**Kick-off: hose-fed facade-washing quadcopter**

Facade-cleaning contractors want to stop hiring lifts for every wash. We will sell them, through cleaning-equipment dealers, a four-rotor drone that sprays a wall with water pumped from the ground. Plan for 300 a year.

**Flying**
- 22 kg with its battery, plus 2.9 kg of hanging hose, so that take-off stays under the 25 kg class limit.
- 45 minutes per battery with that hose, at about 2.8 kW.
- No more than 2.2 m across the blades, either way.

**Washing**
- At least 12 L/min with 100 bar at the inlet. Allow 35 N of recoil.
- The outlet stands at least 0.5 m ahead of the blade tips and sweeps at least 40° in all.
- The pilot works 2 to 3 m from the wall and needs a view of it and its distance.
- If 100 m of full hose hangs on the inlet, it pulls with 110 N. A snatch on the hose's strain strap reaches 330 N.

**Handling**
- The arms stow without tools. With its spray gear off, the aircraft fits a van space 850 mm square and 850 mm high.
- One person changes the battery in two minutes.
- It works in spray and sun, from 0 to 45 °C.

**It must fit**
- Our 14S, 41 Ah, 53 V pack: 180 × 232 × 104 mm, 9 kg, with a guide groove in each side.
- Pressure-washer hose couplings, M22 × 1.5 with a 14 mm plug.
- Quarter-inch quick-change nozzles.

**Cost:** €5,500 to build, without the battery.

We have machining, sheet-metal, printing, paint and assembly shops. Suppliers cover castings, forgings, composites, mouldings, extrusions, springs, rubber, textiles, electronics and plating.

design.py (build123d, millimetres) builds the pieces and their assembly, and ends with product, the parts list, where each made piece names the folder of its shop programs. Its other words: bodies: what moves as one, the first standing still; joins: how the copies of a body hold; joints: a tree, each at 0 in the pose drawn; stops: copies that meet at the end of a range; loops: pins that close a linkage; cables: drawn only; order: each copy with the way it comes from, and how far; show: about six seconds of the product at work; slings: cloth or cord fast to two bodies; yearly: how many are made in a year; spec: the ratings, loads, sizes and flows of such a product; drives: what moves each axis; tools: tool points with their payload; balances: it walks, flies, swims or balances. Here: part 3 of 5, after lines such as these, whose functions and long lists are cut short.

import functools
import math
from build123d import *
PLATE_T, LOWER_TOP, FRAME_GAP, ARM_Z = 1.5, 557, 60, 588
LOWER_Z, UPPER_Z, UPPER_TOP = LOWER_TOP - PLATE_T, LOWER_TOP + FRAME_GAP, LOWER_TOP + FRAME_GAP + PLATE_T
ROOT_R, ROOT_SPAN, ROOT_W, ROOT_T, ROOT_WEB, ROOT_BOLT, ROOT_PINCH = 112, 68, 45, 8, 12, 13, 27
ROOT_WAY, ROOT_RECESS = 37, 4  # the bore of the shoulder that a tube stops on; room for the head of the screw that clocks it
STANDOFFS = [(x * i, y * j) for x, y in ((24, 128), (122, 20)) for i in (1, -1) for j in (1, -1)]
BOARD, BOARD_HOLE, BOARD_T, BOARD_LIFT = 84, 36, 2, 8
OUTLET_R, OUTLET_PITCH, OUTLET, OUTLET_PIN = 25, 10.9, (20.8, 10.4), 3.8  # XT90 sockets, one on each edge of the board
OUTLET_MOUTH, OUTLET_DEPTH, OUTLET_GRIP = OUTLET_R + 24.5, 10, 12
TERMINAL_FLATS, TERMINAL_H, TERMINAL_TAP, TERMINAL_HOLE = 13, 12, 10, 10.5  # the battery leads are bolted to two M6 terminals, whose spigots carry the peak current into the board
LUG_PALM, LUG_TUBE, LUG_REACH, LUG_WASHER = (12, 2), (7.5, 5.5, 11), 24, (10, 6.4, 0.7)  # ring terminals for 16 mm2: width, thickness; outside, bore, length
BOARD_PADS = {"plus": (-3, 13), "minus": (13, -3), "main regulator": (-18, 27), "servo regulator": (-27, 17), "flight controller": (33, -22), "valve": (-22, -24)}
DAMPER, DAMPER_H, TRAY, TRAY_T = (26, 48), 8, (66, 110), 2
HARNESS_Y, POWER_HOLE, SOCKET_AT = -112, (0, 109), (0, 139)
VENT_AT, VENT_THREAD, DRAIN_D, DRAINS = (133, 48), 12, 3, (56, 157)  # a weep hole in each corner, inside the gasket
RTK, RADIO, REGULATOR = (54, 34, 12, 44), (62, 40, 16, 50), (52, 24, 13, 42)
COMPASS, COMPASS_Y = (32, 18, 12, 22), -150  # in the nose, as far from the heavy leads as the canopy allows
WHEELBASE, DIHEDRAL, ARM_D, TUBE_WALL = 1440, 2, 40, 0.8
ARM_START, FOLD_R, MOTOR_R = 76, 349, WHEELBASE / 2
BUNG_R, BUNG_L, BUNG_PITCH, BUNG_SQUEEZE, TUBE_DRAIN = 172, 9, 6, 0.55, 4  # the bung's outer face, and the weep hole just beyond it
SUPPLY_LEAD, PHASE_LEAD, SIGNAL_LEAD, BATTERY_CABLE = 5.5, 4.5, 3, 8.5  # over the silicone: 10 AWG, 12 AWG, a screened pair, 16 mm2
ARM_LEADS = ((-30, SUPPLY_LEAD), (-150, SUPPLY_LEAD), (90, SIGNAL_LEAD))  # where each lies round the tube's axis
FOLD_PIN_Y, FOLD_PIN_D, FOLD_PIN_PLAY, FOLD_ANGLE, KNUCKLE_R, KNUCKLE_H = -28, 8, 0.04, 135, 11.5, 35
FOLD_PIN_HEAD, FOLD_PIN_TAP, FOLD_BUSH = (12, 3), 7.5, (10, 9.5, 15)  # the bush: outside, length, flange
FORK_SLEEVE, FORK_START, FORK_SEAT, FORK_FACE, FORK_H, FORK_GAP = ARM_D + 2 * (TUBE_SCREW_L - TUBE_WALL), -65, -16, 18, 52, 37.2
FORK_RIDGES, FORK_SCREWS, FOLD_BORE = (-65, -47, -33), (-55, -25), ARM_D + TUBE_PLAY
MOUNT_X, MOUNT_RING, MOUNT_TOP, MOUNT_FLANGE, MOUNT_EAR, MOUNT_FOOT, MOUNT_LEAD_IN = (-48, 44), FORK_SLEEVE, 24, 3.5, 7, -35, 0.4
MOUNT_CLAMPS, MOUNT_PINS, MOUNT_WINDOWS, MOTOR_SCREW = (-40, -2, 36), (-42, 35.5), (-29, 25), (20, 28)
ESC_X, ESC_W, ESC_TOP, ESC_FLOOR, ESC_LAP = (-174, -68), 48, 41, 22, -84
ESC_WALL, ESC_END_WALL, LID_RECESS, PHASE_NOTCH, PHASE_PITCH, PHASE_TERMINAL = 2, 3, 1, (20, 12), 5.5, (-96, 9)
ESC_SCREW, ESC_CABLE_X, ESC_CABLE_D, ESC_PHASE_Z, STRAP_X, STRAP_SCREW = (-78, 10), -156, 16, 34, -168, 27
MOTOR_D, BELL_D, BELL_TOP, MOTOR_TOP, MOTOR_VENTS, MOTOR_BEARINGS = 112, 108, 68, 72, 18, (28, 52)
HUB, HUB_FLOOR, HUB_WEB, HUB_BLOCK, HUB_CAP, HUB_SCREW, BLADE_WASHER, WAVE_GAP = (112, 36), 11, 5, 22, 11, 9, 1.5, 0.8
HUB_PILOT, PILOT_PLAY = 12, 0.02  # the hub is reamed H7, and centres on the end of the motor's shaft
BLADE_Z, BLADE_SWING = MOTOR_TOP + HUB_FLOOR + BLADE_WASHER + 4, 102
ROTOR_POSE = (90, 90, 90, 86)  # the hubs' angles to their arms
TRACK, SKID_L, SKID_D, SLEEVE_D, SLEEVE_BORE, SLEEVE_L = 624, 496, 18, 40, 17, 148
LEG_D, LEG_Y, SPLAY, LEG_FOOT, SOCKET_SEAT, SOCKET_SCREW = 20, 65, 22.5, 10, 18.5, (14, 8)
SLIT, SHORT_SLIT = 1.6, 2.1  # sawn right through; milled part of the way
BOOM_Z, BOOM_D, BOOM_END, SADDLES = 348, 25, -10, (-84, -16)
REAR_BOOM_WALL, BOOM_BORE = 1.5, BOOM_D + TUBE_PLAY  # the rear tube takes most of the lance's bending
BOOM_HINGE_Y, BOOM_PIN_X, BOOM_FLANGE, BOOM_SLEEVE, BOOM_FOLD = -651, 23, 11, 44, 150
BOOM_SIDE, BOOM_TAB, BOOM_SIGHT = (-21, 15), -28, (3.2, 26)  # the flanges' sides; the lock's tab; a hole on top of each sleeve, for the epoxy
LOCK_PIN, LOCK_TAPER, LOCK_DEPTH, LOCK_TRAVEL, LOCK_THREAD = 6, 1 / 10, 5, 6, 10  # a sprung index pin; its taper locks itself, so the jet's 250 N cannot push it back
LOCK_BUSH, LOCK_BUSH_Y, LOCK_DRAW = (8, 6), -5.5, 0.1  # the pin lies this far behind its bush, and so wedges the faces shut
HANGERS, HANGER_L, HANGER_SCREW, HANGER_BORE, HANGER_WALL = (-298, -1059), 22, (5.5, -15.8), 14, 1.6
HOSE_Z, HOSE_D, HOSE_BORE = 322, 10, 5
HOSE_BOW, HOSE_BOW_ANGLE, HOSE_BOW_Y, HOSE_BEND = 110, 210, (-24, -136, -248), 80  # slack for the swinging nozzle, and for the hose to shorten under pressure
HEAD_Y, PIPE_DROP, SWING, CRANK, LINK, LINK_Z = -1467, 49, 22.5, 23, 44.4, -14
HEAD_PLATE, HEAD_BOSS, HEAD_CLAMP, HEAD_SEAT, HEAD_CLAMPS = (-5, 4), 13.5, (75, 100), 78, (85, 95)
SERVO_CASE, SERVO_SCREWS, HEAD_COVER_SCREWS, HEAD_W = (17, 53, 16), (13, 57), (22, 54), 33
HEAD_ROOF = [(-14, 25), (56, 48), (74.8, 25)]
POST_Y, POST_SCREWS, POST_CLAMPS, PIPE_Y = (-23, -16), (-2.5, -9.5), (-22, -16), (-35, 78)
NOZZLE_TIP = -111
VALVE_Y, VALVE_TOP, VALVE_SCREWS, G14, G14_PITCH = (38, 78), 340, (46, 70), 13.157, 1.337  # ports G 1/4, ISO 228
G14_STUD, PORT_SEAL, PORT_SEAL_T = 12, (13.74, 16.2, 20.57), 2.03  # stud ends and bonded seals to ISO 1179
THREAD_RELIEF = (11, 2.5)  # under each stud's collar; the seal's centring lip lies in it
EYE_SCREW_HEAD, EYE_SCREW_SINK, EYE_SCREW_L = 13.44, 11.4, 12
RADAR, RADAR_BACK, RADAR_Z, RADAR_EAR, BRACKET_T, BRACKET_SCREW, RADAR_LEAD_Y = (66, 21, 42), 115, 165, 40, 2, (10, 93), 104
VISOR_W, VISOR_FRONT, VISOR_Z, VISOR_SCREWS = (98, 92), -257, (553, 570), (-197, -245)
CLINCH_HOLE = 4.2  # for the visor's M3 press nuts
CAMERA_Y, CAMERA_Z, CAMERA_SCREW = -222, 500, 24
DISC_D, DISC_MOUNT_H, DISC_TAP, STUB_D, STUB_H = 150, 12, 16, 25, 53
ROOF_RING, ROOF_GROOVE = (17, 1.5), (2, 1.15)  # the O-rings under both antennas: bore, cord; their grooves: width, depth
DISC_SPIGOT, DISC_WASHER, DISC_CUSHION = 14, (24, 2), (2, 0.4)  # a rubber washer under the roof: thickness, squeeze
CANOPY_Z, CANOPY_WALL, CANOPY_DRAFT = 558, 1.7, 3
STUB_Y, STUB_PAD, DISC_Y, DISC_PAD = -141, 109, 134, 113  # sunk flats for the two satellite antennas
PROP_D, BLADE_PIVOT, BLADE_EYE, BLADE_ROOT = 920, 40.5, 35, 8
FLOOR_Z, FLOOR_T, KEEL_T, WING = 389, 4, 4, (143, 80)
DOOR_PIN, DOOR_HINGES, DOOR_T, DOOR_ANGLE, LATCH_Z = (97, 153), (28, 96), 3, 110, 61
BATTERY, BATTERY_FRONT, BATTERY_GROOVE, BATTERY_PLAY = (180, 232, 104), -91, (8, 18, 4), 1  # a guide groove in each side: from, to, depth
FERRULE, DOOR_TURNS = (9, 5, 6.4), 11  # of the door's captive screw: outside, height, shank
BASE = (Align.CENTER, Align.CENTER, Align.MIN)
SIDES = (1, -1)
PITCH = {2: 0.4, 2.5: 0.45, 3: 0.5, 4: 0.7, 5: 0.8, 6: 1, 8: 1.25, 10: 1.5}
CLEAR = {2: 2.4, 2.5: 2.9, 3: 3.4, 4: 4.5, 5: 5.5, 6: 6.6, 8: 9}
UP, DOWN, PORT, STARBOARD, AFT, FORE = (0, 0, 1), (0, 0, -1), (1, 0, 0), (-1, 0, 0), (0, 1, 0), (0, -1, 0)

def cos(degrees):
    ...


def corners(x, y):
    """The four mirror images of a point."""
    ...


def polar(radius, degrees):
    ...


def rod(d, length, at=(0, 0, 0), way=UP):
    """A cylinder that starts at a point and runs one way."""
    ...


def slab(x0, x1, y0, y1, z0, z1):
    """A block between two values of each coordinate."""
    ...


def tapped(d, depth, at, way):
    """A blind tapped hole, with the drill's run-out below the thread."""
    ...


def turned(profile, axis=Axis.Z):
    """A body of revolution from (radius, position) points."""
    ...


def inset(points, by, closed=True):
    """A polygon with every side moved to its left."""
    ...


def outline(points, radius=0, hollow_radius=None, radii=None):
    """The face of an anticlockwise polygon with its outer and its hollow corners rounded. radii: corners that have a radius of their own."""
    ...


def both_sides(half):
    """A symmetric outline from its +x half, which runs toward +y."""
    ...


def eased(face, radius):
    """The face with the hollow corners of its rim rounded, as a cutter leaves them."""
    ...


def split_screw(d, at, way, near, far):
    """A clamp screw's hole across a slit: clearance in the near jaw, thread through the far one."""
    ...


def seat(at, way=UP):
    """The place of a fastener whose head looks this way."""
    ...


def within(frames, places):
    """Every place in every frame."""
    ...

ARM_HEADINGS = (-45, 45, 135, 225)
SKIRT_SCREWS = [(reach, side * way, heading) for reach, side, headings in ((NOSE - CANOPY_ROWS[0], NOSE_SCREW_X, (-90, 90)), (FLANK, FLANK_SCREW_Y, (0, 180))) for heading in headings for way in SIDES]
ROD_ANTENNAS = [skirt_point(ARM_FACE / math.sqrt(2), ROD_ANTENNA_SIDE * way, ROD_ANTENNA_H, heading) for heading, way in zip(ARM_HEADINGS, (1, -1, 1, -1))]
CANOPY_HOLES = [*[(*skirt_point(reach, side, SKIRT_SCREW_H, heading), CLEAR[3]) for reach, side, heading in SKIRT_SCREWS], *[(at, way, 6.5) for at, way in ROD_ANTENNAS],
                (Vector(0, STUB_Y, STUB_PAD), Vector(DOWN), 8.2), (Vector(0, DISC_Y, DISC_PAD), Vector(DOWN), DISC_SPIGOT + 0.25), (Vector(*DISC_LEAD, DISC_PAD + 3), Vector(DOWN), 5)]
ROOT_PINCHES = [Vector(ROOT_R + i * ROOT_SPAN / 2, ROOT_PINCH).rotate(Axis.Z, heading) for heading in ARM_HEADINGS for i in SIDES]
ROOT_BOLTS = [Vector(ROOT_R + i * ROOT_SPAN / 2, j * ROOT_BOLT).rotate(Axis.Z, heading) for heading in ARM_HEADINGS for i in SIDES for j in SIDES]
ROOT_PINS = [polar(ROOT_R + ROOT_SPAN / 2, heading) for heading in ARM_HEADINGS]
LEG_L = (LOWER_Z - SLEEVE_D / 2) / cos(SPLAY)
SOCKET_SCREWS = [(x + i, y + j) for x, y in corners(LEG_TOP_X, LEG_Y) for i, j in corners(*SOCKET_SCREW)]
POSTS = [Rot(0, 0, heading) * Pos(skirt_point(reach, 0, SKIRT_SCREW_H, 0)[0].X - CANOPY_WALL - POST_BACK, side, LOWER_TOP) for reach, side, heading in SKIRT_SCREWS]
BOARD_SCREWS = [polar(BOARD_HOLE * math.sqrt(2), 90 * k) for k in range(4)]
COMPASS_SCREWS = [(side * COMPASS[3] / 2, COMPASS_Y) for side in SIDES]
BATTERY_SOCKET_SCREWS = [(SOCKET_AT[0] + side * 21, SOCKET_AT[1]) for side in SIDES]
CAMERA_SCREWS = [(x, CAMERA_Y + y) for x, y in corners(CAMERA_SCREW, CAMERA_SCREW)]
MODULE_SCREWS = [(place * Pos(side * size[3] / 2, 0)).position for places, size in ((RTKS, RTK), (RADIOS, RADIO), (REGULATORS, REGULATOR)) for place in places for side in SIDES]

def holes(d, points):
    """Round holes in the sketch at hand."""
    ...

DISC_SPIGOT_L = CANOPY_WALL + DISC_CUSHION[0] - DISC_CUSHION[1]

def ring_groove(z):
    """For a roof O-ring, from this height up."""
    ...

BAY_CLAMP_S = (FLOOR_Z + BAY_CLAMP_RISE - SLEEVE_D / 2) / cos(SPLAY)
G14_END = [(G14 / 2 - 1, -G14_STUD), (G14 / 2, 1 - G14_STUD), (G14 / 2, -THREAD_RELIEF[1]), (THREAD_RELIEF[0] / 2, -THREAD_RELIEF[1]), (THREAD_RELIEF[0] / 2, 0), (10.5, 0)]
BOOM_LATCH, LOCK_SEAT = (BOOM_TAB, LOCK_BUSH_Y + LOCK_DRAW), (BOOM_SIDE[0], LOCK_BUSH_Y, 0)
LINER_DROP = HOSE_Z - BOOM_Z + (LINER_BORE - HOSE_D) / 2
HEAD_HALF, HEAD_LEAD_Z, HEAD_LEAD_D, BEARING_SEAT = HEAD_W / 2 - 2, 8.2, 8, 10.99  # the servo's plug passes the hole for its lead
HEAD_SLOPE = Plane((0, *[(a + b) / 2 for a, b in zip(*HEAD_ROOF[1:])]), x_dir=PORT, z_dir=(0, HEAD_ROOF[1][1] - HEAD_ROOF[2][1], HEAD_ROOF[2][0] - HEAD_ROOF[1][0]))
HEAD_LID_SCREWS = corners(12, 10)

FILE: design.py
def make_head_cover():
    """A wedge with a blunt nose, three vents a side and a hatch over the servo's plug."""
    low, (nose, _), (back, _) = HEAD_PLATE[0] - 0.5, HEAD_ROOF[0], HEAD_ROOF[2]
    plan = both_sides([(5.5, nose), (HEAD_W / 2, 12), (HEAD_W / 2, back)])
    with BuildPart() as cover:
        for wall, mode in ((0, Mode.ADD), (2, Mode.SUBTRACT)):
            with BuildPart(mode=mode) as shape:
                with BuildSketch(Plane.XY.offset(low)):
                    add(outline(inset(plan, wall), 2 - wall))
                extrude(amount=60)
                with BuildSketch(Plane.YZ):
                    add(outline(inset([(nose - 3, -20), (back + 3, -20), (back + 3, 21.3), HEAD_ROOF[1], (nose - 3, 24)], wall)))
                extrude(amount=HEAD_W, both=True, mode=Mode.INTERSECT)
                if not wall:
                    fillet(shape.faces().sort_by(Axis.Z)[-1].edges().sort_by(Axis.Y)[:-1], 1.2)
        add([slab(-HEAD_W, HEAD_W, nose, -2, low, 5), slab(-HEAD_HALF, HEAD_HALF, back - 3, back, low, 4.3), slab(-HEAD_LEAD_D / 2, HEAD_LEAD_D / 2, back - 3, back, low, HEAD_LEAD_Z + HEAD_LEAD_D / 2)], mode=Mode.SUBTRACT)
        with BuildSketch(Plane.YZ):
            with Locations(*[(y, 16) for y in (-6, -0.5, 5)]):
                SlotOverall(13, 2, rotation=90)
        extrude(amount=HEAD_W, both=True, mode=Mode.SUBTRACT)
        add([HEAD_SLOPE * rod(5.6, 6, (x, y, -1), DOWN) for x, y in HEAD_LID_SCREWS])
        add([HEAD_SLOPE * slab(-8, 8, -10, 10, -3, 1), *[HEAD_SLOPE * rod(1.8, 6.5, (x, y, 0.5), DOWN) for x, y in HEAD_LID_SCREWS]], mode=Mode.SUBTRACT)
        add([rod(CLEAR[2.5], HEAD_W, (-HEAD_W / 2, y, -1), PORT) for y in HEAD_COVER_SCREWS], mode=Mode.SUBTRACT)
    return cover.part


def make_head_hatch():
    with BuildPart() as hatch:
        with BuildSketch():
            RectangleRounded(30, 26, 3)
            add(holes(2.5, HEAD_LID_SCREWS), mode=Mode.SUBTRACT)
        extrude(amount=1.5)
    return hatch.part


def make_swing_lever():
    """Hangs on the swing bearings; the link pulls its arm and the post is screwed to its nose."""
    top, arm = HEAD_PLATE[0] - 2, LINK_Z + 3
    with BuildPart() as lever:
        hub = eased(holes(16, [(0, 0)])[0] + outline(both_sides([(5.5, POST_Y[1]), (5.5, 0)])), 2.6)
        add(Solid.extrude(hub.moved(Pos(0, 0, LINK_Z)), (0, 0, top - LINK_Z)))
        with BuildSketch(Plane.XY.offset(arm)):
            add(eased(holes(16, [(0, 0)])[0] + holes(8, [(CRANK, 0)]) + outline([(0, -4), (CRANK, -4), (CRANK, 4), (0, 4)]), 2.6))
        extrude(amount=top - arm)
        add([slab(-5.5, 5.5, POST_Y[1], -10, top, 2), rod(6.8, 1, (0, 0, top))])
        add([rod(4, 9, (0, 0, LINK_Z)), rod(3, top - arm, (CRANK, 0, arm)), rod(3, 6, (0, POST_Y[1], POST_SCREWS[0]), AFT), tapped(3, 6.5, (0, POST_Y[1], POST_SCREWS[1]), AFT)], mode=Mode.SUBTRACT)
    return lever.part


POST_CLAMP_Z = -PIPE_DROP - 11.8


def make_nozzle_post():
    """Drops from the lever and clamps the pipe so that the jet's line crosses the swing axis."""
    with BuildPart() as post:
        ring = eased(holes(17, [(0, -PIPE_DROP)])[0] + outline(both_sides([(4.5, POST_CLAMP_Z - 3.4), (4.5, -PIPE_DROP)])), 1.6)
        add(Solid.extrude(Plane.XZ.offset(25) * ring, (0, 12, 0)))
        with BuildSketch(Plane.XZ.offset(-POST_Y[1])):
            add(eased(holes(17, [(0, -PIPE_DROP)])[0] + outline(both_sides([(6.5, -PIPE_DROP), (5.5, -14), (5.5, 2)])), 2.6))
        extrude(amount=POST_Y[1] - POST_Y[0])
        with BuildSketch(Plane.YZ):
            with Locations((sum(POST_Y) / 2, -26)):
                SlotOverall(18, 3.2, rotation=90)
        extrude(amount=8, both=True, mode=Mode.SUBTRACT)
        add([rod(HOSE_D, 12, (0, -25, -PIPE_DROP), AFT), slab(-SLIT / 2, SLIT / 2, -25, -13, -70, -PIPE_DROP), *[rod(CLEAR[3], 7, (0, POST_Y[0], z), AFT) for z in POST_SCREWS]], mode=Mode.SUBTRACT)
        add([hole for y in POST_CLAMPS for hole in split_screw(2.5, (0, y, POST_CLAMP_Z), STARBOARD, 5, 5)], mode=Mode.SUBTRACT)
    return post.part


PIPE_L, PIPE_STUD, PIPE_NOSE, PIPE_BORE = PIPE_Y[1] - PIPE_Y[0], 10, 9, 4
PIPE_CONE, PIPE_FLATS, PIPE_FLATS_Z = (2.85, 1.5), 8, (PIPE_L - 14, PIPE_L - 3)  # a 60 degree seat for the hose's nipple; flats for a spanner


def make_nozzle_pipe():
    """Thick-walled tube: M10 x 1 in front, where its end face bears on the coupler's copper ring; M8 x 1 behind, for the hose's swivel nut."""
    end, inside = PIPE_L + PIPE_STUD, PIPE_BORE / 2
    with BuildPart() as pipe:
        add(turned([(inside, 0), (4.3, 0), (5, 0.7), (5, PIPE_L), (3.3, PIPE_L), (3.3, PIPE_L + 2), (4, PIPE_L + 2), (4, end - 0.7), (3.3, end), (PIPE_CONE[0], end), (inside, end - PIPE_CONE[1])]))
        add([slab(-HOSE_D, HOSE_D, side * PIPE_FLATS / 2, side * HOSE_D, *PIPE_FLATS_Z) for side in SIDES], mode=Mode.SUBTRACT)
    return pipe.part


# ---------------------------------------------------------------- standard parts
# thread: head diameter, head height, key
CAP = {2.5: (4.5, 2.5, 2), 3: (5.5, 3, 2.5), 4: (7, 4, 3), 6: (10, 6, 5), 8: (13, 8, 6)}
BUTTON = {2.5: (4.7, 1.4, 1.5), 3: (5.7, 1.65, 2), 4: (7.6, 2.2, 2.5), 5: (9.5, 2.75, 3)}
LOCK_NUT = {3: (5.5, 4), 4: (7, 5)}


def hexagon(flats, z0, z1):
    return Solid.extrude(Face(Wire.make_polygon([(*polar(flats / 2 / cos(30), 60 * k), z0) for k in range(6)])), (0, 0, z1 - z0))


@functools.cache
def make_cap_screw(d, length):
    head, high, key = CAP[d]
    with BuildPart() as screw:
        add(turned([(0, -length), (0.39 * d, -length), (d / 2, 0.12 * d - length), (d / 2, 0), (head / 2, 0), (head / 2, 0.9 * high), (0.45 * head, high), (0, high)]))
        add(hexagon(key, 0.45 * high, high), mode=Mode.SUBTRACT)
    return screw.part


@functools.cache
def make_button_screw(d, length):
    head, high, key = BUTTON[d]
    with BuildPart() as screw:
        add(turned([(0, -length), (0.39 * d, -length), (d / 2, 0.12 * d - length), (d / 2, 0), (head / 2, 0), (head / 2, 0.15 * high), (0.42 * head, 0.6 * high), (0.26 * head, high), (0, high)]))
        add(hexagon(key, 0.3 * high, high), mode=Mode.SUBTRACT)
    return screw.part


def make_eye_screw():
    """Countersunk, M6."""
    with BuildPart() as screw:
        add(turned([(0, -EYE_SCREW_L), (2.4, -EYE_SCREW_L), (3, 0.6 - EYE_SCREW_L), (3, 3 - EYE_SCREW_HEAD / 2), (EYE_SCREW_HEAD / 2, 0), (0, 0)]))
        add(hexagon(4, -2.5, 0), mode=Mode.SUBTRACT)
    return screw.part


@functools.cache
def make_set_screw(d, length):
    with BuildPart() as screw:
        add(turned([(0, -length), (0.39 * d, -length), (d / 2, 0.12 * d - length), (d / 2, 0), (0, 0)]))
        add(hexagon(d / 2, -2, 0), mode=Mode.SUBTRACT)
    return screw.part


@functools.cache
def make_tapping_screw(d, length):
    head = {2.2: 4, 2.9: 5.5}[d]
    with BuildPart() as screw:
        add(turned([(0, -length), (0.3, -length), (d / 2, 0.8 * d - length), (d / 2, 0), (head / 2, 0), (head / 2, 0.25 * head), (0.33 * head, 0.42 * head), (0, 0.42 * head)]))
        add([slab(-a, a, -b, b, 0.2 * head, head) for a, b in ((0.3, 1.2), (1.2, 0.3))], mode=Mode.SUBTRACT)
    return screw.part


@functools.cache
def make_lock_nut(d):
    flats, high = LOCK_NUT[d]
    with BuildPart() as nut:
        add([hexagon(flats, 0, 0.8 * d), rod(0.94 * flats, high)])
        add(rod(d, high), mode=Mode.SUBTRACT)
    return nut.part


@functools.cache
def make_ring(outside, bore, high):
    """A washer, shim, spacer or bearing ring that stands on z = 0."""
    with BuildPart() as ring:
        Cylinder(outside / 2, high, align=BASE)
        Cylinder(bore / 2, high, align=BASE, mode=Mode.SUBTRACT)
    return ring.part


@functools.cache
def make_dowel(d, length):
    with BuildPart() as pin:
        add(turned([(0, 0), (d / 2 - 0.3, 0), (d / 2, 0.3), (d / 2, length - 0.3), (d / 2 - 0.3, length), (0, length)]))
    return pin.part


@functools.cache
def make_standoff(length):
    """Tapped M3 at both ends."""
    with BuildPart() as post:
        add(hexagon(5.5, 0, length))
        add([rod(3, min(12, length), (0, 0, length), DOWN), rod(3, min(12, length))], mode=Mode.SUBTRACT)
    return post.part


def make_blade_spring():
    """Three waves. It is 1.4 high when free, and is drawn 0.2 into the washer that it presses."""
    inside, outside, thick, press = 6.25, 12, 0.3, 0.2
    section = lambda angle: Wire.make_polygon([(*polar(r, angle), z - press + (WAVE_GAP + press - thick) * (1 - cos(3 * angle)) / 2) for r, z in ((inside, 0), (outside, 0), (outside, thick), (inside, thick))])
    with BuildPart() as spring:
        with PolarLocations(0, 3):
            add(Solid.make_loft([section(angle) for angle in range(0, 121, 10)]))
    return spring.part


def make_clinch_nut():
    with BuildPart() as nut:
        add(turned([(1.5, -0.9), (CLINCH_HOLE / 2, -0.9), (CLINCH_HOLE / 2, 0), (3.15, 0), (3.15, 1.5), (1.5, 1.5)]))
    return nut.part


def make_insert():
    with BuildPart() as insert:
        add(turned([(1.5, 0), (2, 0), (2, -6), (1.5, -6)]))
    return insert.part


def make_seal_lip():
    """The rubber of a bonded seal, free: it stands 0.3 proud of its ring on both sides, and a thin lip centres it on the stud."""
    inside, web, thick = PORT_SEAL[0] / 2, PORT_SEAL[1] / 2 - 0.01, PORT_SEAL_T
    half = [(THREAD_RELIEF[0] / 2, 0.85), (inside, 0.85), (inside + 0.3, -0.3), (inside + 0.6, -0.3), (web, 0)]
    with BuildPart() as lip:
        add(turned([*half, *[(r, thick - z) for r, z in reversed(half)]]))
    return lip.part


@functools.cache
def make_split_grommet(hole, bore, panel):
    """Thin and slit, so that it goes round leads that already have their plugs. The panel reaches down from z = 0."""
    with BuildPart() as grommet:
        rim = hole / 2 + 1.5
        add(turned([(bore / 2, 1.4), (rim - 0.6, 1.4), (rim, 0.8), (rim, 0), (hole / 2, 0), (hole / 2, -panel), (rim, -panel), (rim, -panel - 0.8), (rim - 0.6, -panel - 1.4), (bore / 2, -panel - 1.4)]))
        add(slab(0, rim, -0.1, 0.1, 2, -panel - 2), mode=Mode.SUBTRACT)
    return grommet.part


def make_phase_grommet():
    """Slit down to each of its three holes. It slides into the controller case's notch, and the lid presses it"""
    (wide, high), front = PHASE_NOTCH, ESC_X[1]
    with BuildPart() as grommet:
        add(slab(front - ESC_END_WALL - 1.4, front + 1.4, -wide / 2 - 1.5, wide / 2 + 1.5, ESC_TOP - high - 1.5, ESC_TOP + 0.6))
        add(slab(front - ESC_END_WALL, front, -wide, wide, ESC_FLOOR, ESC_TOP + 1), mode=Mode.SUBTRACT)
        add(slab(front - ESC_END_WALL, front, -wide / 2, wide / 2, ESC_TOP - high, ESC_TOP + 0.6))
        add([rod(PHASE_LEAD, 8, (front + 2, k * PHASE_PITCH, ESC_PHASE_Z), STARBOARD) for k in (-1, 0, 1)], mode=Mode.SUBTRACT)
    return grommet.part


def make_arm_bung():
    """A slit rubber cup that shuts the inner tube against water from the fold, and grips the leads so that no pull reaches their plug"""
    rim = ARM_D / 2 - TUBE_WALL + BUNG_SQUEEZE
    with BuildPart() as bung:
        add(turned([(0, 0), (rim - 1, 0), (rim, -1), (rim, -BUNG_L), (rim - 2, -BUNG_L), (rim - 2, -2), (10, -2), (10, -BUNG_L), (0, -BUNG_L)], Axis.X))
        add([rod(d, BUNG_L, (0, *polar(BUNG_PITCH, angle)), STARBOARD) for angle, d in ARM_LEADS], mode=Mode.SUBTRACT)
    return bung.part


def make_vent_plug():
    """A membrane vent that lets the canopy breathe."""
    with BuildPart() as plug:
        add(turned([(3, -7), (VENT_THREAD / 2, -7), (VENT_THREAD / 2, 0), (7.5, 0), (7.5, 7), (6.5, 8), (0, 8), (0, 4), (3, 4)]))
    return plug.part


def make_eye_nut():
    """M6; the eye's hole runs along y."""
    with BuildPart() as nut:
        with Locations(Pos(0, 0, 17) * Rot(90, 0, 0)):
            Torus(11, 3)
        add(turned([(0, 0), (8, 0), (8, 2), (6, 8.5), (0, 8.5)]))
        add(rod(6, 12), mode=Mode.SUBTRACT)
    return nut.part


def make_cable_bush():
    """Lines the way through the controller case's floor and the tube's wall"""
    outside = ESC_CABLE_D / 2 + 0.15
    with BuildPart() as bush:
        add(turned([(7, 1), (8.8, 1), (8.8, 0), (outside, 0), (outside, -5), (7.5, -6), (7, -6)]))
    return bush.part


def make_boom_plug():
    """Closes the boom's rear end round the lance's socket"""
    spigot = BOOM_D / 2 - REAR_BOOM_WALL + 0.3
    with BuildPart() as plug:
        add(turned([(3.8, 1.5), (BOOM_D / 2 - 0.7, 1.5), (BOOM_D / 2, 0.8), (BOOM_D / 2, 0), (spigot, 0), (spigot, -6), (spigot - 1, -8), (spigot - 2, -8), (spigot - 2, -2), (3.8, -2)]))
    return plug.part


LANCE_PLUG = (16.5, 14)  # its elbow, behind the boom's end; its tail


def make_lance_socket():
    """Keyed, with an M8 x 1 stub; the lance comes off here with its own lead"""
    with BuildPart() as socket:
        add(turned([(0, -10), (4, -10), (4, 1.5), (5.5, 1.5), (5.5, 4), (4, 4), (4, 10), (0, 10)]))
    return socket.part


def make_lance_plug():
    elbow, tail = LANCE_PLUG
    with BuildPart() as plug:
        add([turned([(4, 4.5), (5.2, 4.5), (5.2, 12), (4.5, 12), (4.5, elbow + 4.5), (0, elbow + 4.5), (0, 10.5), (4, 10.5)]), rod(7, tail, (0, 0, elbow), PORT)])
    return plug.part


def knurled(d, z0, z1):
    return Solid.extrude(Face(Wire.make_polygon([(*polar(d / 2 - 0.4 * (k % 2), 7.5 * k), z0) for k in range(48)])), (0, 0, z1 - z0))


DOOR_THREAD = (-4.7, -12.5)


def make_door_screw():
    """M4, necked to 3 behind its thread, which cannot pass the ferrule's lip. The door's face lies on z = 0."""
    with BuildPart() as screw:
        add([knurled(16, FERRULE[1], FERRULE[1] + 5), turned([(0, FERRULE[1]), (1.5, FERRULE[1]), (1.5, DOOR_THREAD[0]), (2, DOOR_THREAD[0]), (2, DOOR_THREAD[1] + 0.5), (1.5, DOOR_THREAD[1]), (0, DOOR_THREAD[1])])])
    return screw.part


def make_door_ferrule():
    (outside, high, shank), lip = FERRULE, DOOR_THREAD[0] + DOOR_TURNS * PITCH[4]
    with BuildPart() as ferrule:
        add(turned([(2.1, -DOOR_T), (shank / 2 + 0.03, -DOOR_T), (shank / 2 + 0.03, 0), (outside / 2, 0), (outside / 2, high), (1.6, high), (1.6, lip), (2.1, lip)]))
    return ferrule.part


# The lock's origin is on the outside of its tab.
LOCK_FACE, LOCK_NECK = BOOM_TAB - BOOM_SIDE[0], 6
LOCK_STUD = -LOCK_FACE - 0.4


def make_boom_lock_pin():
    """Its spring lies in the knob, which stands clear of the body, so that the taper follows any wear. It is pulled to fold the lance, and to shut it."""
    radius, tip, knob = LOCK_PIN / 2, LOCK_FACE - LOCK_DEPTH, LOCK_NECK + 1.5
    taper = lambda z: radius - (LOCK_FACE - z) * LOCK_TAPER / 2
    with BuildPart() as pin:
        add(turned([(0, tip), (taper(tip) - 0.5, tip), (taper(tip + 0.5), tip + 0.5), (radius, LOCK_FACE), (radius, knob), (0, knob)]))
        add(knurled(11, knob, knob + 9))
    return pin.part


def make_boom_lock_body():
    with BuildPart() as body:
        add([rod(LOCK_THREAD, LOCK_STUD, way=DOWN), hexagon(11, 0, 2), rod(LOCK_PIN + 2, LOCK_NECK)])
        add(rod(LOCK_PIN + 0.03, LOCK_NECK + LOCK_STUD, (0, 0, -LOCK_STUD)), mode=Mode.SUBTRACT)
    return body.part


def make_boom_lock_bush():
    """Hardened, and 0.02 tight in the knuckle. Its mouth lies on z = 0."""
    (outside, length), mouth = LOCK_BUSH, LOCK_PIN / 2 + LOCK_DRAW
    rim, taper = outside / 2 + 0.01, lambda z: mouth + z * LOCK_TAPER / 2
    with BuildPart() as bush:
        add(turned([(taper(-length), -length), (rim - 0.3, -length), (rim, 0.5 - length), (rim, 0), (mouth + 0.3, 0), (taper(-0.3), -0.3)]))
    return bush.part


def make_fold_bush():
    (outside, length, flange), inside = FOLD_BUSH, FOLD_PIN_D / 2
    with BuildPart() as bush:
        add(turned([(inside, 1 - length), (outside / 2 - 0.3, 1 - length), (outside / 2, 1.5 - length), (outside / 2, 0), (flange / 2, 0), (flange / 2, 1), (inside, 1)]))
    return bush.part


def make_o_ring(inside, cord):
    with BuildPart() as ring:
        Torus((inside + cord) / 2, cord / 2)
    return ring.part


def make_battery_terminal():
    """Its spigot is soldered into the board; a spanner holds the hexagon while the lug's screw is tightened."""
    with BuildPart() as terminal:
        add([hexagon(TERMINAL_FLATS, 0, TERMINAL_H), rod(TERMINAL_HOLE - 0.1, BOARD_T + 1, way=DOWN)])
        add(rod(6, TERMINAL_TAP, (0, 0, TERMINAL_H), DOWN), mode=Mode.SUBTRACT)
    return terminal.part


def make_battery_lug():
    """Crimped on the socket's lead, which leaves along +x; it passes the power grommet."""
    (wide, thick), (outside, inside, barrel) = LUG_PALM, LUG_TUBE
    with BuildPart() as lug:
        with BuildSketch():
            Circle(wide / 2)
            Rectangle(wide / 2, wide, align=(Align.MIN, Align.CENTER))
            Circle(LUG_WASHER[1] / 2, mode=Mode.SUBTRACT)
        extrude(amount=thick)
        for x, section in ((wide / 2, (wide, thick, 0.4)), (LUG_REACH - barrel, (outside, outside, 3.7))):
            with BuildSketch(Plane.YZ.offset(x)):
                RectangleRounded(*section, align=(Align.CENTER, Align.MIN))
        loft()
        with BuildSketch(Plane.YZ.offset(LUG_REACH - barrel)):
            with Locations((0, outside / 2)):
                RectangleRounded(outside, outside, 3.7)
                Circle(inside / 2, mode=Mode.SUBTRACT)
        extrude(amount=barrel)
    return lug.part


def make_damper():
    """A silicone bobbin with an M3 stud below and a tapped M3 hole above."""
    with BuildPart() as damper:
        add(turned([(0, -6), (1.5, -6), (1.5, 0), (4.5, 0), (4.5, 1.5), (3.6, 4), (4.5, 6.5), (4.5, DAMPER_H), (1.5, DAMPER_H), (1.5, DAMPER_H - 5), (0, DAMPER_H - 5)]))
    return damper.part


def make_pivot_screw():
    """Shoulder 5 x 20, thread M4."""
    with BuildPart() as screw:
        add([rod(9, 3.6, (0, 0, 0.4)), rod(6.8, 0.4), rod(5, 20, way=DOWN), rod(4, 27, way=DOWN)])
        add(hexagon(3, 1.5, 4), mode=Mode.SUBTRACT)
    return screw.part


def make_flanged_ring():
    """The outer ring of an F685 bearing, with its shields."""
    with BuildPart() as ring:
        add(turned([(3.45, 0), (6.25, 0), (6.25, 1), (5.5, 1), (5.5, 5), (3.45, 5)]))
    return ring.part


def make_rod_end_body():
    """Female M3; the ball's bore runs along y."""
    with BuildPart() as body:
        add(rod(12, 4.5, (0, -2.25, 0), AFT))
        fillet(body.edges().filter_by(GeomType.CIRCLE), 0.7)
        add([rod(6.5, 16, (0, 0, -21)), hexagon(7, -21, -18)])
        add(rod(3, 10, (0, 0, -21)), mode=Mode.SUBTRACT)
        Sphere(4, mode=Mode.SUBTRACT)
    return body.part


def make_rod_end_ball():
    with BuildPart() as ball:
        Sphere(3.97)
        Box(8, 6, 8, mode=Mode.INTERSECT)
        add(rod(3, 6, (0, -3, 0), AFT), mode=Mode.SUBTRACT)
    return ball.part


def make_link_rod():
    with BuildPart() as stud:
        add(rod(3, 20, way=DOWN))
    return stud.part


# ---------------------------------------------------------------- bought units
def make_motor_base():
    """Finned cup with the bearing tube. Like all parts of the motor it has the mount's origin."""
    rim, fins = MOTOR_D / 2, [point for z in (27.5, 31.5, 35.5) for point in ((MOTOR_D / 2, z), (MOTOR_D / 2 - 0.8, z + 0.5), (MOTOR_D / 2, z + 1))]
    with BuildPart() as base:
        add(turned([(10, MOUNT_TOP), (rim - 2, MOUNT_TOP), (rim, MOUNT_TOP + 2), *fins, (rim, 41), (rim - 1, 42), (rim - 3, 42), (rim - 3, 27), (15, 27), (15, 58), (12, 58), (12, 52), (10, 52), (10, 34), (12, 34), (12, MOUNT_TOP + 1), (10, MOUNT_TOP + 1)]))
        add([rod(9, 10, (x, y, MOUNT_TOP)) for x, y in corners(*MOTOR_SCREW)])
        add([rod(4, 9, (x, y, MOUNT_TOP)) for x, y in corners(*MOTOR_SCREW)] + [rod(PHASE_LEAD + 0.3, 6, (5 - rim, k * PHASE_PITCH, ESC_PHASE_Z), STARBOARD) for k in (-1, 0, 1)], mode=Mode.SUBTRACT)
    return base.part


def make_motor_stator():
    """96 x 12, 24 wound teeth"""
    with BuildPart() as stator:
        add(turned([(15, 44), (31, 44), (31, 56), (15, 56)]))
        with PolarLocations(38, 24):
            add([slab(-8, 7, -3.6, 3.6, 41, 58.5), slab(7, 9.7, -5, 5, 44, 56)])
    return stator.part


def make_motor_bell():
    """Bell with its magnets, vents and shaft."""
    rim, pilot = BELL_D / 2, (HUB_PILOT - PILOT_PLAY) / 2
    with BuildPart() as bell:
        add(turned([(0, 27), (6, 27), (6, 58), (7.5, 58), (7.5, 61), (20, 61), (22, 64), (rim - 3, 63.5), (rim - 3, 57), (48.6, 57), (48.6, 43), (rim, 43), (rim, 65), (rim - 1, 66), (22, BELL_TOP),
                    (20, MOTOR_TOP), (pilot, MOTOR_TOP), (pilot, MOTOR_TOP + HUB_WEB), (0, MOTOR_TOP + HUB_WEB)]))
        with PolarLocations(rim - 3, MOTOR_VENTS):
            add(slab(-4, 5, -7, 7, 59.5, 63), mode=Mode.SUBTRACT)
        add([rod(4, 9.5, (x, y, MOTOR_TOP), DOWN) for x, y in corners(HUB_SCREW, HUB_SCREW)], mode=Mode.SUBTRACT)
    return bell.part


ESC_BOARD, SUPPLY_TERMINAL = (-144, -90), (-135, 6)


def make_speed_controller():
    """Potted board with its capacitors, and five screw terminals for the leads' ring lugs; its heat plate lies against the lid"""
    top = ESC_FLOOR + 7
    terminals = [(SUPPLY_TERMINAL[0], side * SUPPLY_TERMINAL[1]) for side in SIDES] + [(PHASE_TERMINAL[0], k * PHASE_TERMINAL[1]) for k in (-1, 0, 1)]
    with BuildPart() as unit:
        add([slab(*ESC_BOARD, -19, 19, ESC_FLOOR, top), slab(ESC_BOARD[0] + 23, ESC_BOARD[1] - 12, -18, 18, top, ESC_TOP + LID_RECESS)])
        add([rod(10, 22, (ESC_BOARD[0], side * 15.5, top + 4.5), PORT) for side in SIDES] + [rod(7, 10, (x, y, top)) for x, y in terminals])
        add([hexagon(2.5, top + 8, top + 10).moved(Pos(x, y)) for x, y in terminals], mode=Mode.SUBTRACT)
    return unit.part


def module(size):
    """A cased module with a socket strip at each end and two tapped holes below."""
    length, width, high, pitch = size
    with BuildPart() as case:
        with BuildSketch():
            RectangleRounded(length, width, 3)
        extrude(amount=high)
        chamfer(case.edges().group_by(Axis.Z)[-1], 1)
        add([slab(side * (length / 2 - 3), side * length / 2, 5 - width / 2, width / 2 - 5, 6, 10) for side in SIDES] + [rod(3, 5, (side * pitch / 2, 0, 0)) for side in SIDES], mode=Mode.SUBTRACT)
    return case.part


def make_rtk_receiver():
    return module(RTK)


def make_compass():
    return module(COMPASS)


def make_radio():
    return module(RADIO)


def make_regulator():
    return module(REGULATOR)


FLIGHT_CONTROLLER, SOCKET_PITCH = (46, 76, 20), 14


def make_flight_controller():
    wide, long, high = FLIGHT_CONTROLLER
    with BuildPart() as case:
        with BuildSketch():
            RectangleRounded(wide, long, 4)
        extrude(amount=high)
        chamfer(case.edges().group_by(Axis.Z)[-1], 2)
        add([slab(side * (wide / 2 - 3), side * wide / 2, y - 5, y + 5, 7, 12) for side in SIDES for y in range(-2 * SOCKET_PITCH, 3 * SOCKET_PITCH, SOCKET_PITCH)], mode=Mode.SUBTRACT)
    return case.part


def make_battery():
    wide, long, high = BATTERY
    with BuildPart() as pack:
        add(slab(-wide / 2, wide / 2, 0, long, 0, high))
        fillet(pack.edges().filter_by(Axis.Y), 4)
        add([slab(-55, -25, long - 14, long, 14, 44), slab(25, 55, long - 14, long, 14, 44)], mode=Mode.SUBTRACT)  # finger grips
        add([slab(side * (wide / 2 - BATTERY_GROOVE[2]), side * wide, 0, long, *BATTERY_GROOVE[:2]) for side in SIDES], mode=Mode.SUBTRACT)
    return pack.part


def make_battery_socket():
    """Screwed under the lower plate, open toward the rear; its leads leave upward from its tail."""
    with BuildPart() as socket:
        add([slab(-17, 17, -13, 22, -20, 0), slab(-26, 26, -6, 6, -8, 0), slab(-12, 12, POWER_HOLE[1] - SOCKET_AT[1] - 7, -13, -20, -6)])
        add([slab(-14.5, 14.5, 8, 22, -17.5, -2.5), *[rod(3, 8, (x, 0, 0), DOWN) for x, _ in BATTERY_SOCKET_SCREWS]], mode=Mode.SUBTRACT)
    return socket.part


def make_battery_plug():
    with BuildPart() as plug:
        add([slab(-14.53, 14.53, 8, 22, -17.53, -2.47), slab(-16.5, 16.5, 22, 46, -19.5, -0.5)])
        add([slab(side * 15.7, side * 17, y, y + 2, -20, 0) for side in SIDES for y in (28, 33, 38)], mode=Mode.SUBTRACT)
    return plug.part


def make_arm_socket():
    """Lies on the board with its mouth over the edge; the origin is the board's centre."""
    wide, high = OUTLET
    with BuildPart() as socket:
        add(slab(OUTLET_R - 2.5, OUTLET_MOUTH, -wide / 2, wide / 2, 0, high))
        add(slab(OUTLET_MOUTH - OUTLET_DEPTH, OUTLET_MOUTH, 1 - wide / 2, wide / 2 - 1, 1, high - 1), mode=Mode.SUBTRACT)
    return socket.part


def make_arm_plug():
    wide, high = OUTLET
    with BuildPart() as plug:
        add([slab(OUTLET_MOUTH - OUTLET_DEPTH, OUTLET_MOUTH, 0.97 - wide / 2, wide / 2 - 0.97, 0.97, high - 0.97), slab(OUTLET_MOUTH, OUTLET_MOUTH + OUTLET_GRIP, -wide / 2, wide / 2, 0, high)])
        add([slab(OUTLET_MOUTH + x, OUTLET_MOUTH + x + 1, -7, 7, high - 0.6, high) for x in (3, 5.5, 8)], mode=Mode.SUBTRACT)
    return plug.part


def make_disc_antenna():
    """Survey antenna, tapped M8 from below."""
    rim = DISC_D / 2
    with BuildPart() as disc:
        with BuildSketch(Plane.XZ):
            with BuildLine():
                Polyline((0, 56), (0, DISC_TAP), (4, DISC_TAP), (4, 0), (16, 0), (22, 3), (29, 13), (60, 25), (68, 34), (rim, 36), (rim, 39), (rim - 2.5, 40), (rim - 4, 49))
                ThreePointArc((rim - 4, 49), (rim / 2, 54.1), (0, 56))
            make_face()
        revolve()
    return disc.part


def make_stub_antenna():
    with BuildPart() as stub:
        add(turned([(0, -8), (4, -8), (4, 0), (STUB_D / 2 + 1, 0), (STUB_D / 2 + 1, 16), (STUB_D / 2, 17), (STUB_D / 2 - 0.3, STUB_H - 1.5), (STUB_D / 2 - 1.8, STUB_H), (0, STUB_H)]))
        add(ring_groove(0), mode=Mode.SUBTRACT)
    return stub.part


ELBOW = 24


def make_rod_antenna():
    """Its bulkhead stud points to -z; the rod hangs along +x from the elbow."""
    hang = Pos(0, 0, ELBOW) * Rot(0, CANOPY_DRAFT, 0)
    with BuildPart() as antenna:
        add([rod(6, 7, way=DOWN), rod(10.5, ELBOW)])
        add(hang * turned([(0, -6), (5.5, -6), (5.8, 14), (4, 82), (3, 83), (2.8, 124), (1.5, 126), (0, 126)], Axis.X))
    return antenna.part


@functools.cache
def make_panel_nut(d, flats, high):
    with BuildPart() as nut:
        add(hexagon(flats, 0, high))
        add(rod(d, high), mode=Mode.SUBTRACT)
    return nut.part


CAMERA_TOP = LOWER_Z - CAMERA_Z


def make_camera_mount():
    """Two plates with dampers between, and the yoke with its tilt motor. The origin is on the tilt axis."""
    with BuildPart() as mount:
        for z in (42, 32):
            with BuildSketch(Plane.XY.offset(z)):
                RectangleRounded(62, 62, 8)
            extrude(amount=2.5)
        add([part for x, y in corners(CAMERA_SCREW, CAMERA_SCREW) for part in (rod(7, CAMERA_TOP - 44, (x, y, 44)), turned([(0, 34), (3.5, 34), (6, 36.5), (6, 40), (3.5, 42.5), (0, 42.5)]).moved(Pos(x, y)))])
        add([rod(62, 11, (0, 0, 21)), *[part for side in SIDES for part in (slab(side * 15, side * 20, -7, 7, 0, 21), rod(20, 5, (side * 15, 0, 0), (side, 0, 0)))]])
        add([rod(3, 8, (x, y, CAMERA_TOP), DOWN) for x, y in corners(CAMERA_SCREW, CAMERA_SCREW)] + [rod(6, 40, (-20, 0, 0), PORT)], mode=Mode.SUBTRACT)
    return mount.part


def make_camera():
    with BuildPart() as camera:
        Box(29.8, 26, 26)
        fillet(camera.edges().filter_by(Axis.X), 9)
        add([rod(5.95, 38, (-19, 0, 0), PORT), rod(17, 18, way=FORE)])
        add(rod(11, 1.5, (0, -18, 0), AFT), mode=Mode.SUBTRACT)
    return camera.part


def make_camera_lens():
    with BuildPart() as lens:
        add(rod(11, 1.5, (0, -18, 0), AFT))
    return lens.part

def make_camera_dome():
    with BuildPart() as dome:
        for wall, mode in ((0, Mode.ADD), (1, Mode.SUBTRACT)):
            with BuildSketch(Plane.XZ) as half:
                Polygon((0, 21), (0, wall - 26), (23.5 - wall, wall - 26), (30.5 - wall, 21), align=None)
                fillet(half.vertices().group_by(Axis.Y)[0].sort_by(Axis.X)[-1], 18 - wall)
            revolve(mode=mode)
    return dome.part


def make_radar():
    """Its back lies on y = 0."""
    wide, deep, high = RADAR
    with BuildPart() as radar:
        with BuildSketch(Plane.XZ):
            RectangleRounded(wide, high, 5)
        extrude(amount=deep)
        fillet(radar.edges().group_by(Axis.Y)[0], 1.5)
        with BuildSketch(Plane.XZ.offset(deep)):
            RectangleRounded(wide - 6, high - 6, 2.5)
        extrude(amount=-0.6, mode=Mode.SUBTRACT)  # its window lies inside a rim
        with BuildSketch(Plane.XZ):
            SlotCenterToCenter(2 * RADAR_EAR, 14)
            add(holes(CLEAR[4], [(side * RADAR_EAR, 0) for side in SIDES]), mode=Mode.SUBTRACT)
        extrude(amount=5)
        for size, start, end in (((30, 13, 4), 0, 42), ((33, 15, 6), 42, 50)):  # its sealed plug
            with BuildSketch(Plane.XY.offset(start)):
                with Locations((0, -9)):
                    RectangleRounded(*size)
            extrude(amount=end - start)
        with BuildSketch(Plane.YZ):
            Polygon((-15, 31), (-15, 48), (-20, 48), (-20, 40), align=None)
        extrude(amount=4, both=True)  # the plug's latch
    return radar.part


def make_valve():
    """Brass body with a coil below; the ports lie on the y axis, and it is drawn open."""
    (front, back), top = VALVE_Y, VALVE_TOP - HOSE_Z
    with BuildPart() as valve:
        add([slab(-14, 14, front, back, -14, top), rod(32, 36, (0, (front + back) / 2, -14), DOWN), hexagon(12, -54, -50).moved(Pos(0, (front + back) / 2))])
        add([rod(G14, 11, (0, front, 0), AFT), rod(G14, 11, (0, back, 0), FORE), rod(HOSE_BORE, back - front, (0, front, 0), AFT), *[rod(4, 6.5, (0, y, top), DOWN) for y in VALVE_SCREWS]], mode=Mode.SUBTRACT)
    return valve.part


HOSE_END, HOSE_FERRULE = (HEAD_Y + PIPE_Y[1], BOOM_Z - PIPE_DROP - HOSE_Z), 22


def make_hose():
    """Braided hose with a crimped G 1/4 stud at the valve, as far as the front hanger. It bends when the boom folds."""
    face, (x, z) = VALVE_Y[0] - PORT_SEAL_T, polar(HOSE_BOW, HOSE_BOW_ANGLE)
    with BuildLine() as path:
        FilletPolyline((0, face - 26, 0), (0, HOSE_BOW_Y[0], 0), (x, HOSE_BOW_Y[1], z), (0, HOSE_BOW_Y[2], 0), (0, HANGERS[1], 0), radius=HOSE_BEND)
    with BuildPart() as hose:
        with BuildSketch(Plane.XZ.offset(26 - face)):
            Circle(HOSE_D / 2)
            Circle(HOSE_BORE / 2, mode=Mode.SUBTRACT)
        sweep(path=path.line)
        add(turned([(HOSE_BORE / 2, face - 26), (6, face - 26), (6, face - 2), (10.5, face - 2), *[(r, face - z) for r, z in reversed(G14_END)], (HOSE_BORE / 2, face + G14_STUD)], Axis.Y))
        add(seat((0, face - 8, 0), AFT) * hexagon(17, 0, 6).cut(rod(10, 6)))
    return hose.part


def make_hose_whip():
    """The same hose from the front hanger on, where it bends with the nozzle."""
    (end, drop), bend = HOSE_END, HANGERS[1] - HANGER_L / 2 - 26
    with BuildLine() as path:
        FilletPolyline((0, HANGERS[1], 0), (0, bend, 0), (0, end + HOSE_FERRULE + 22, drop), (0, end + 13, drop), radius=450)
    with BuildPart() as whip:
        with BuildSketch(Plane.XZ.offset(-HANGERS[1])):
            Circle(HOSE_D / 2)
            Circle(HOSE_BORE / 2, mode=Mode.SUBTRACT)
        sweep(path=path.line)
    return whip.part


def make_hose_end():
    """The fitting that is crimped on the hose's front end, along +z from its mouth."""
    inside = PIPE_BORE / 2
    with BuildPart() as socket:
        add(turned([(4, 0.5), (5.6, 0.5), (5.6, 10), (5.2, 10.5), (5.6, 11), (5.6, HOSE_FERRULE), (HOSE_D / 2, HOSE_FERRULE), (HOSE_D / 2, 13), (inside - 0.2, 13), (inside - 0.2, PIPE_STUD - PIPE_CONE[1]),
                    (inside, PIPE_STUD - PIPE_CONE[1]), (PIPE_CONE[0], PIPE_STUD), (PIPE_CONE[0], 11), (4, 11)]))
        add([slab(-6, 6, side * 5, side * 6, 0, 9) for side in SIDES], mode=Mode.SUBTRACT)  # flats for a 10 mm spanner
    return socket.part


def make_coupler():
    """Ball-lock coupler for 1/4 inch quick plugs, along +z from its threaded end."""
    with BuildPart() as coupler:
        add(turned([(5, 0), (6.7, 0), (6.7, 11), (5.8, 12), (6.7, 13), (6.7, 36), (8.5, 36), (8.5, 44), (10.5, 45), (10.5, 48), (11.8, 49), (11.8, 53), (10.8, 54), (10.8, 61), (11.8, 62), (11.8, 65.5), (8, 66),
                    (5.9, 66), (5.9, 58), (4.9, 56.5), (5.9, 55), (5.9, 51), (4.5, 51), (4.5, 44), (2.5, 44), (2.5, 10), (5, 10)]))
        add([hexagon(15, 15, 32).cut(rod(10, 40)), hexagon(19, 35, 42).cut(rod(10, 50))])
    return coupler.part


def make_nozzle():
    """1/4 inch quick plug with a 1.5 mm orifice; the same origin as the coupler."""
    tip = PIPE_Y[0] + PIPE_NOSE - NOZZLE_TIP
    with BuildPart() as nozzle:
        add(turned([(2.5, 44), (4.5, 44), (4.5, 51), (5.9, 52), (5.9, 55), (4.8, 56.5), (5.9, 58), (5.9, 68), (4.5, 69), (4.5, tip - 0.5), (0.75, tip - 0.5), (0.75, tip - 3), (2.5, tip - 6)]))
    return nozzle.part


def make_nozzle_guard():
    """Green marks the 25 degree fan."""
    tip = PIPE_Y[0] + PIPE_NOSE - NOZZLE_TIP
    with BuildPart() as guard:
        add(turned([(4.46, tip - 11), (7, tip - 11), (9.5, tip - 5), (9.5, tip), (4.46, tip)]))
        with BuildSketch(Plane.XY.offset(tip - 5)):
            add(eased(holes(19, [(0, 0)])[0] + holes(6, [(side * 11, 0) for side in SIDES]) + holes(11, [(0, side * 6) for side in SIDES]), 5))
            Circle(4.5, mode=Mode.SUBTRACT)
        extrude(amount=5)
    return guard.part


def make_servo_case():
    """Output down; it has the head's origin"""
    (front, back, wide), top = SERVO_CASE, HEAD_PLATE[1]
    with BuildPart() as case:
        with BuildSketch(Plane.XY.offset(-3.5)):
            with Locations((0, (front + back) / 2)):
                RectangleRounded(wide, back - front, 2.6)
        extrude(amount=31)
        add([slab(-6, 6, SERVO_SCREWS[0] - 3.5, SERVO_SCREWS[1] + 3.5, top, top + 2.5), rod(11, 2, (0, LINK, -5.5))])
        add([rod(6, 8, (0, LINK, -5.5)), *[rod(CLEAR[3], 2.5, (0, y, top)) for y in SERVO_SCREWS]], mode=Mode.SUBTRACT)
    return case.part


def make_servo_horn():
    """The 25-tooth output with its clamped aluminium arm."""
    low = LINK_Z + 3
    with BuildPart() as horn:
        with BuildSketch(Plane.XY.offset(low)):
            Circle(6.5)
            with Locations((CRANK / 2, 0)):
                SlotCenterToCenter(CRANK, 7)
            add(holes(3, [(CRANK, 0)]), mode=Mode.SUBTRACT)
        extrude(amount=4.8)
        add([rod(5.95, 13.4, (0, 0, low)), rod(5.5, 1.6, (0, 0, low), DOWN)])
    return horn.part


# ---------------------------------------------------------------- places
ARMS = [Rot(0, 0, heading) * Pos(ROOT_R, 0, ARM_Z) * Rot(0, -DIHEDRAL, 0) * Pos(-ROOT_R, 0, 0) for heading in ARM_HEADINGS]
FOLDS = within(ARMS, [Pos(FOLD_R, 0, 0)])
MOTORS = within(ARMS, [Pos(MOTOR_R, 0, 0)])
ROTORS = [motor * Rot(0, 0, angle) for motor, angle in zip(MOTORS, ROTOR_POSE)]
PIVOTS = [Rot(0, 0, angle) * Pos(BLADE_PIVOT, 0, BLADE_Z) for angle in (0, 180)]
ROOTS = [Rot(0, 0, heading) * Pos(ROOT_R, 0, ARM_Z) for heading in ARM_HEADINGS]
LEGS = [Rot(0, 0, turn) * Pos(TRACK / 2, y, SLEEVE_D / 2) * Rot(0, -SPLAY, 0) for turn in (0, 180) for y in (-LEG_Y, LEG_Y)]
SKIDS = [Rot(0, 0, turn) * Pos(TRACK / 2, 0, SLEEVE_D / 2) * Rot(0, -SPLAY, 0) * Rot(0, 0, 90) for turn in (0, 180)]
SOCKETS = within(LEGS, [Pos(0, 0, LEG_L)])
BAY_CLAMPS = within(LEGS, [Pos(0, 0, BAY_CLAMP_S)])
CANOPY, BAY, HEAD, BOOM_HINGE, CAMERA = Pos(0, 0, CANOPY_Z), Pos(0, 0, FLOOR_Z), Pos(0, HEAD_Y, BOOM_Z), Pos(0, BOOM_HINGE_Y, BOOM_Z), Pos(0, CAMERA_Y, CAMERA_Z)
TRAY_Z, BOARD_Z, KEEL_TOP = UPPER_TOP + DAMPER_H, LOWER_TOP + BOARD_LIFT, FLOOR_Z + KEEL_T
POWER_BOARD = Pos(0, 0, BOARD_Z) * Rot(0, 0, 45)
TERMINALS = [POWER_BOARD * Pos(*BOARD_PADS[name], BOARD_T) * Rot(0, 0, 45) for name in ("plus", "minus")]
LUGS = within(TERMINALS, [Pos(0, 0, TERMINAL_H)])
DISC_MOUNT, STUB = CANOPY * Pos(0, DISC_Y, DISC_PAD), CANOPY * Pos(0, STUB_Y, STUB_PAD)
ROOF_RINGS = within([DISC_MOUNT, DISC_MOUNT * Pos(0, 0, DISC_MOUNT_H - ROOF_GROOVE[1]), STUB], [Pos(0, 0, ROOF_GROOVE[1] / 2)])
OUTLETS = [Pos(0, 0, BOARD_Z + BOARD_T) * Rot(0, 0, heading) for heading in ARM_HEADINGS]
COUPLER = HEAD * Location(Plane((0, PIPE_Y[0] + PIPE_NOSE, -PIPE_DROP), x_dir=PORT, z_dir=FORE))
ROD_PLACES = [CANOPY * Location(Plane(at, x_dir=way.cross(way.cross(Vector(UP))), z_dir=-way)) for at, way in ROD_ANTENNAS]
ROD_ENDS = [HEAD * Location(Plane((CRANK, y, LINK_Z), x_dir=(way, 0, 0), z_dir=(0, way, 0))) for y, way in ((0, -1), (LINK, 1))]
SWING_BEARINGS = [HEAD * seat((0, 0, HEAD_PLATE[0] - 1), UP), HEAD * seat((0, 0, HEAD_BOSS + 1), DOWN)]
INLET = Location(Plane((0, VALVE_Y[1] + PORT_SEAL_T, HOSE_Z), x_dir=PORT, z_dir=AFT))
SADDLE_PLACES = [Pos(0, y, BOOM_Z) for y in SADDLES]
HANGER_PLACES = [Pos(0, y, BOOM_Z) for y in HANGERS]
LINERS = within(HANGER_PLACES, [Pos(0, 0, LINER_DROP) * Rot(0, side * 90, 0) for side in SIDES])
BOOM_LOCK = BOOM_HINGE * seat((*BOOM_LATCH, 0), STARBOARD)
BOOM_REAR = Location(Plane((0, BOOM_END, BOOM_Z), x_dir=UP, z_dir=AFT))
PIPE = HEAD * Location(Plane((0, PIPE_Y[0], -PIPE_DROP), x_dir=STARBOARD, z_dir=AFT))


def seats(points, z, way=UP):
    return [seat((tuple(point)[0], tuple(point)[1], z), way) for point in points]


# Every fastener's place, by its name. Metal threads get medium threadlocker, unless the screw comes with a locking patch.
AT = {
    "Lower root screw": seats(ROOT_BOLTS, LOWER_Z, DOWN),
    "Upper root screw": seats(ROOT_BOLTS, UPPER_TOP),
    "Root pinch screw": seats(ROOT_PINCHES, ARM_Z + ROOT_WEB),
    "Root pin screw": seats(ROOT_PINS, UPPER_Z - ROOT_RECESS),
    "Socket screw": seats(SOCKET_SCREWS, LOWER_TOP),
    "Lower plate screw": seats(STANDOFFS + [post.position for post in POSTS], LOWER_Z, DOWN),
    "Upper plate screw": seats(STANDOFFS, UPPER_TOP),
    "Spacer screw": seats(BOARD_SCREWS, LOWER_Z, DOWN),
    "Board screw": seats(BOARD_SCREWS, BOARD_Z + BOARD_T),
    "Terminal screw": within(LUGS, [Pos(0, 0, LUG_PALM[1] + LUG_WASHER[2])]),
    "Compass screw": seats(COMPASS_SCREWS, LOWER_Z, DOWN),
    "Module screw": seats(MODULE_SCREWS, UPPER_Z, DOWN),
    "Tray screw": seats(corners(*DAMPER), TRAY_Z + TRAY_T),
    "Fitting screw": seats(CAMERA_SCREWS + BATTERY_SOCKET_SCREWS, LOWER_TOP),
    "Canopy screw": [CANOPY * seat(at, -way) for at, way, _ in CANOPY_HOLES[:len(SKIRT_SCREWS)]],
    "Visor screw": seats([(0, y) for y in VISOR_SCREWS], VISOR_Z[1] - 1),
    "Visor nut": seats([(0, y) for y in VISOR_SCREWS], LOWER_Z, DOWN),
    "Damper nut": seats(corners(*DAMPER), UPPER_Z, DOWN),
    "Vent plug": seats([VENT_AT], LOWER_Z, DOWN),
    "Vent nut": seats([VENT_AT], LOWER_TOP),
    "Rod antenna nut": within(ROD_PLACES, [seat((0, 0, -CANOPY_WALL), DOWN)]),
    "Stub antenna nut": seats([(0, STUB_Y)], CANOPY_Z + STUB_PAD - CANOPY_WALL, DOWN),
    "Antenna bolt": seats([(0, DISC_Y)], CANOPY_Z + DISC_PAD - DISC_SPIGOT_L - DISC_WASHER[1], DOWN),
    "Antenna set screw": [seat((12, DISC_Y, CANOPY_Z + DISC_PAD + DISC_MOUNT_H / 2), PORT)],
    "Fork screw": within(FOLDS, [seat((x, 0, side * FORK_SLEEVE / 2), (0, 0, side)) for side in SIDES for x in FORK_SCREWS]),
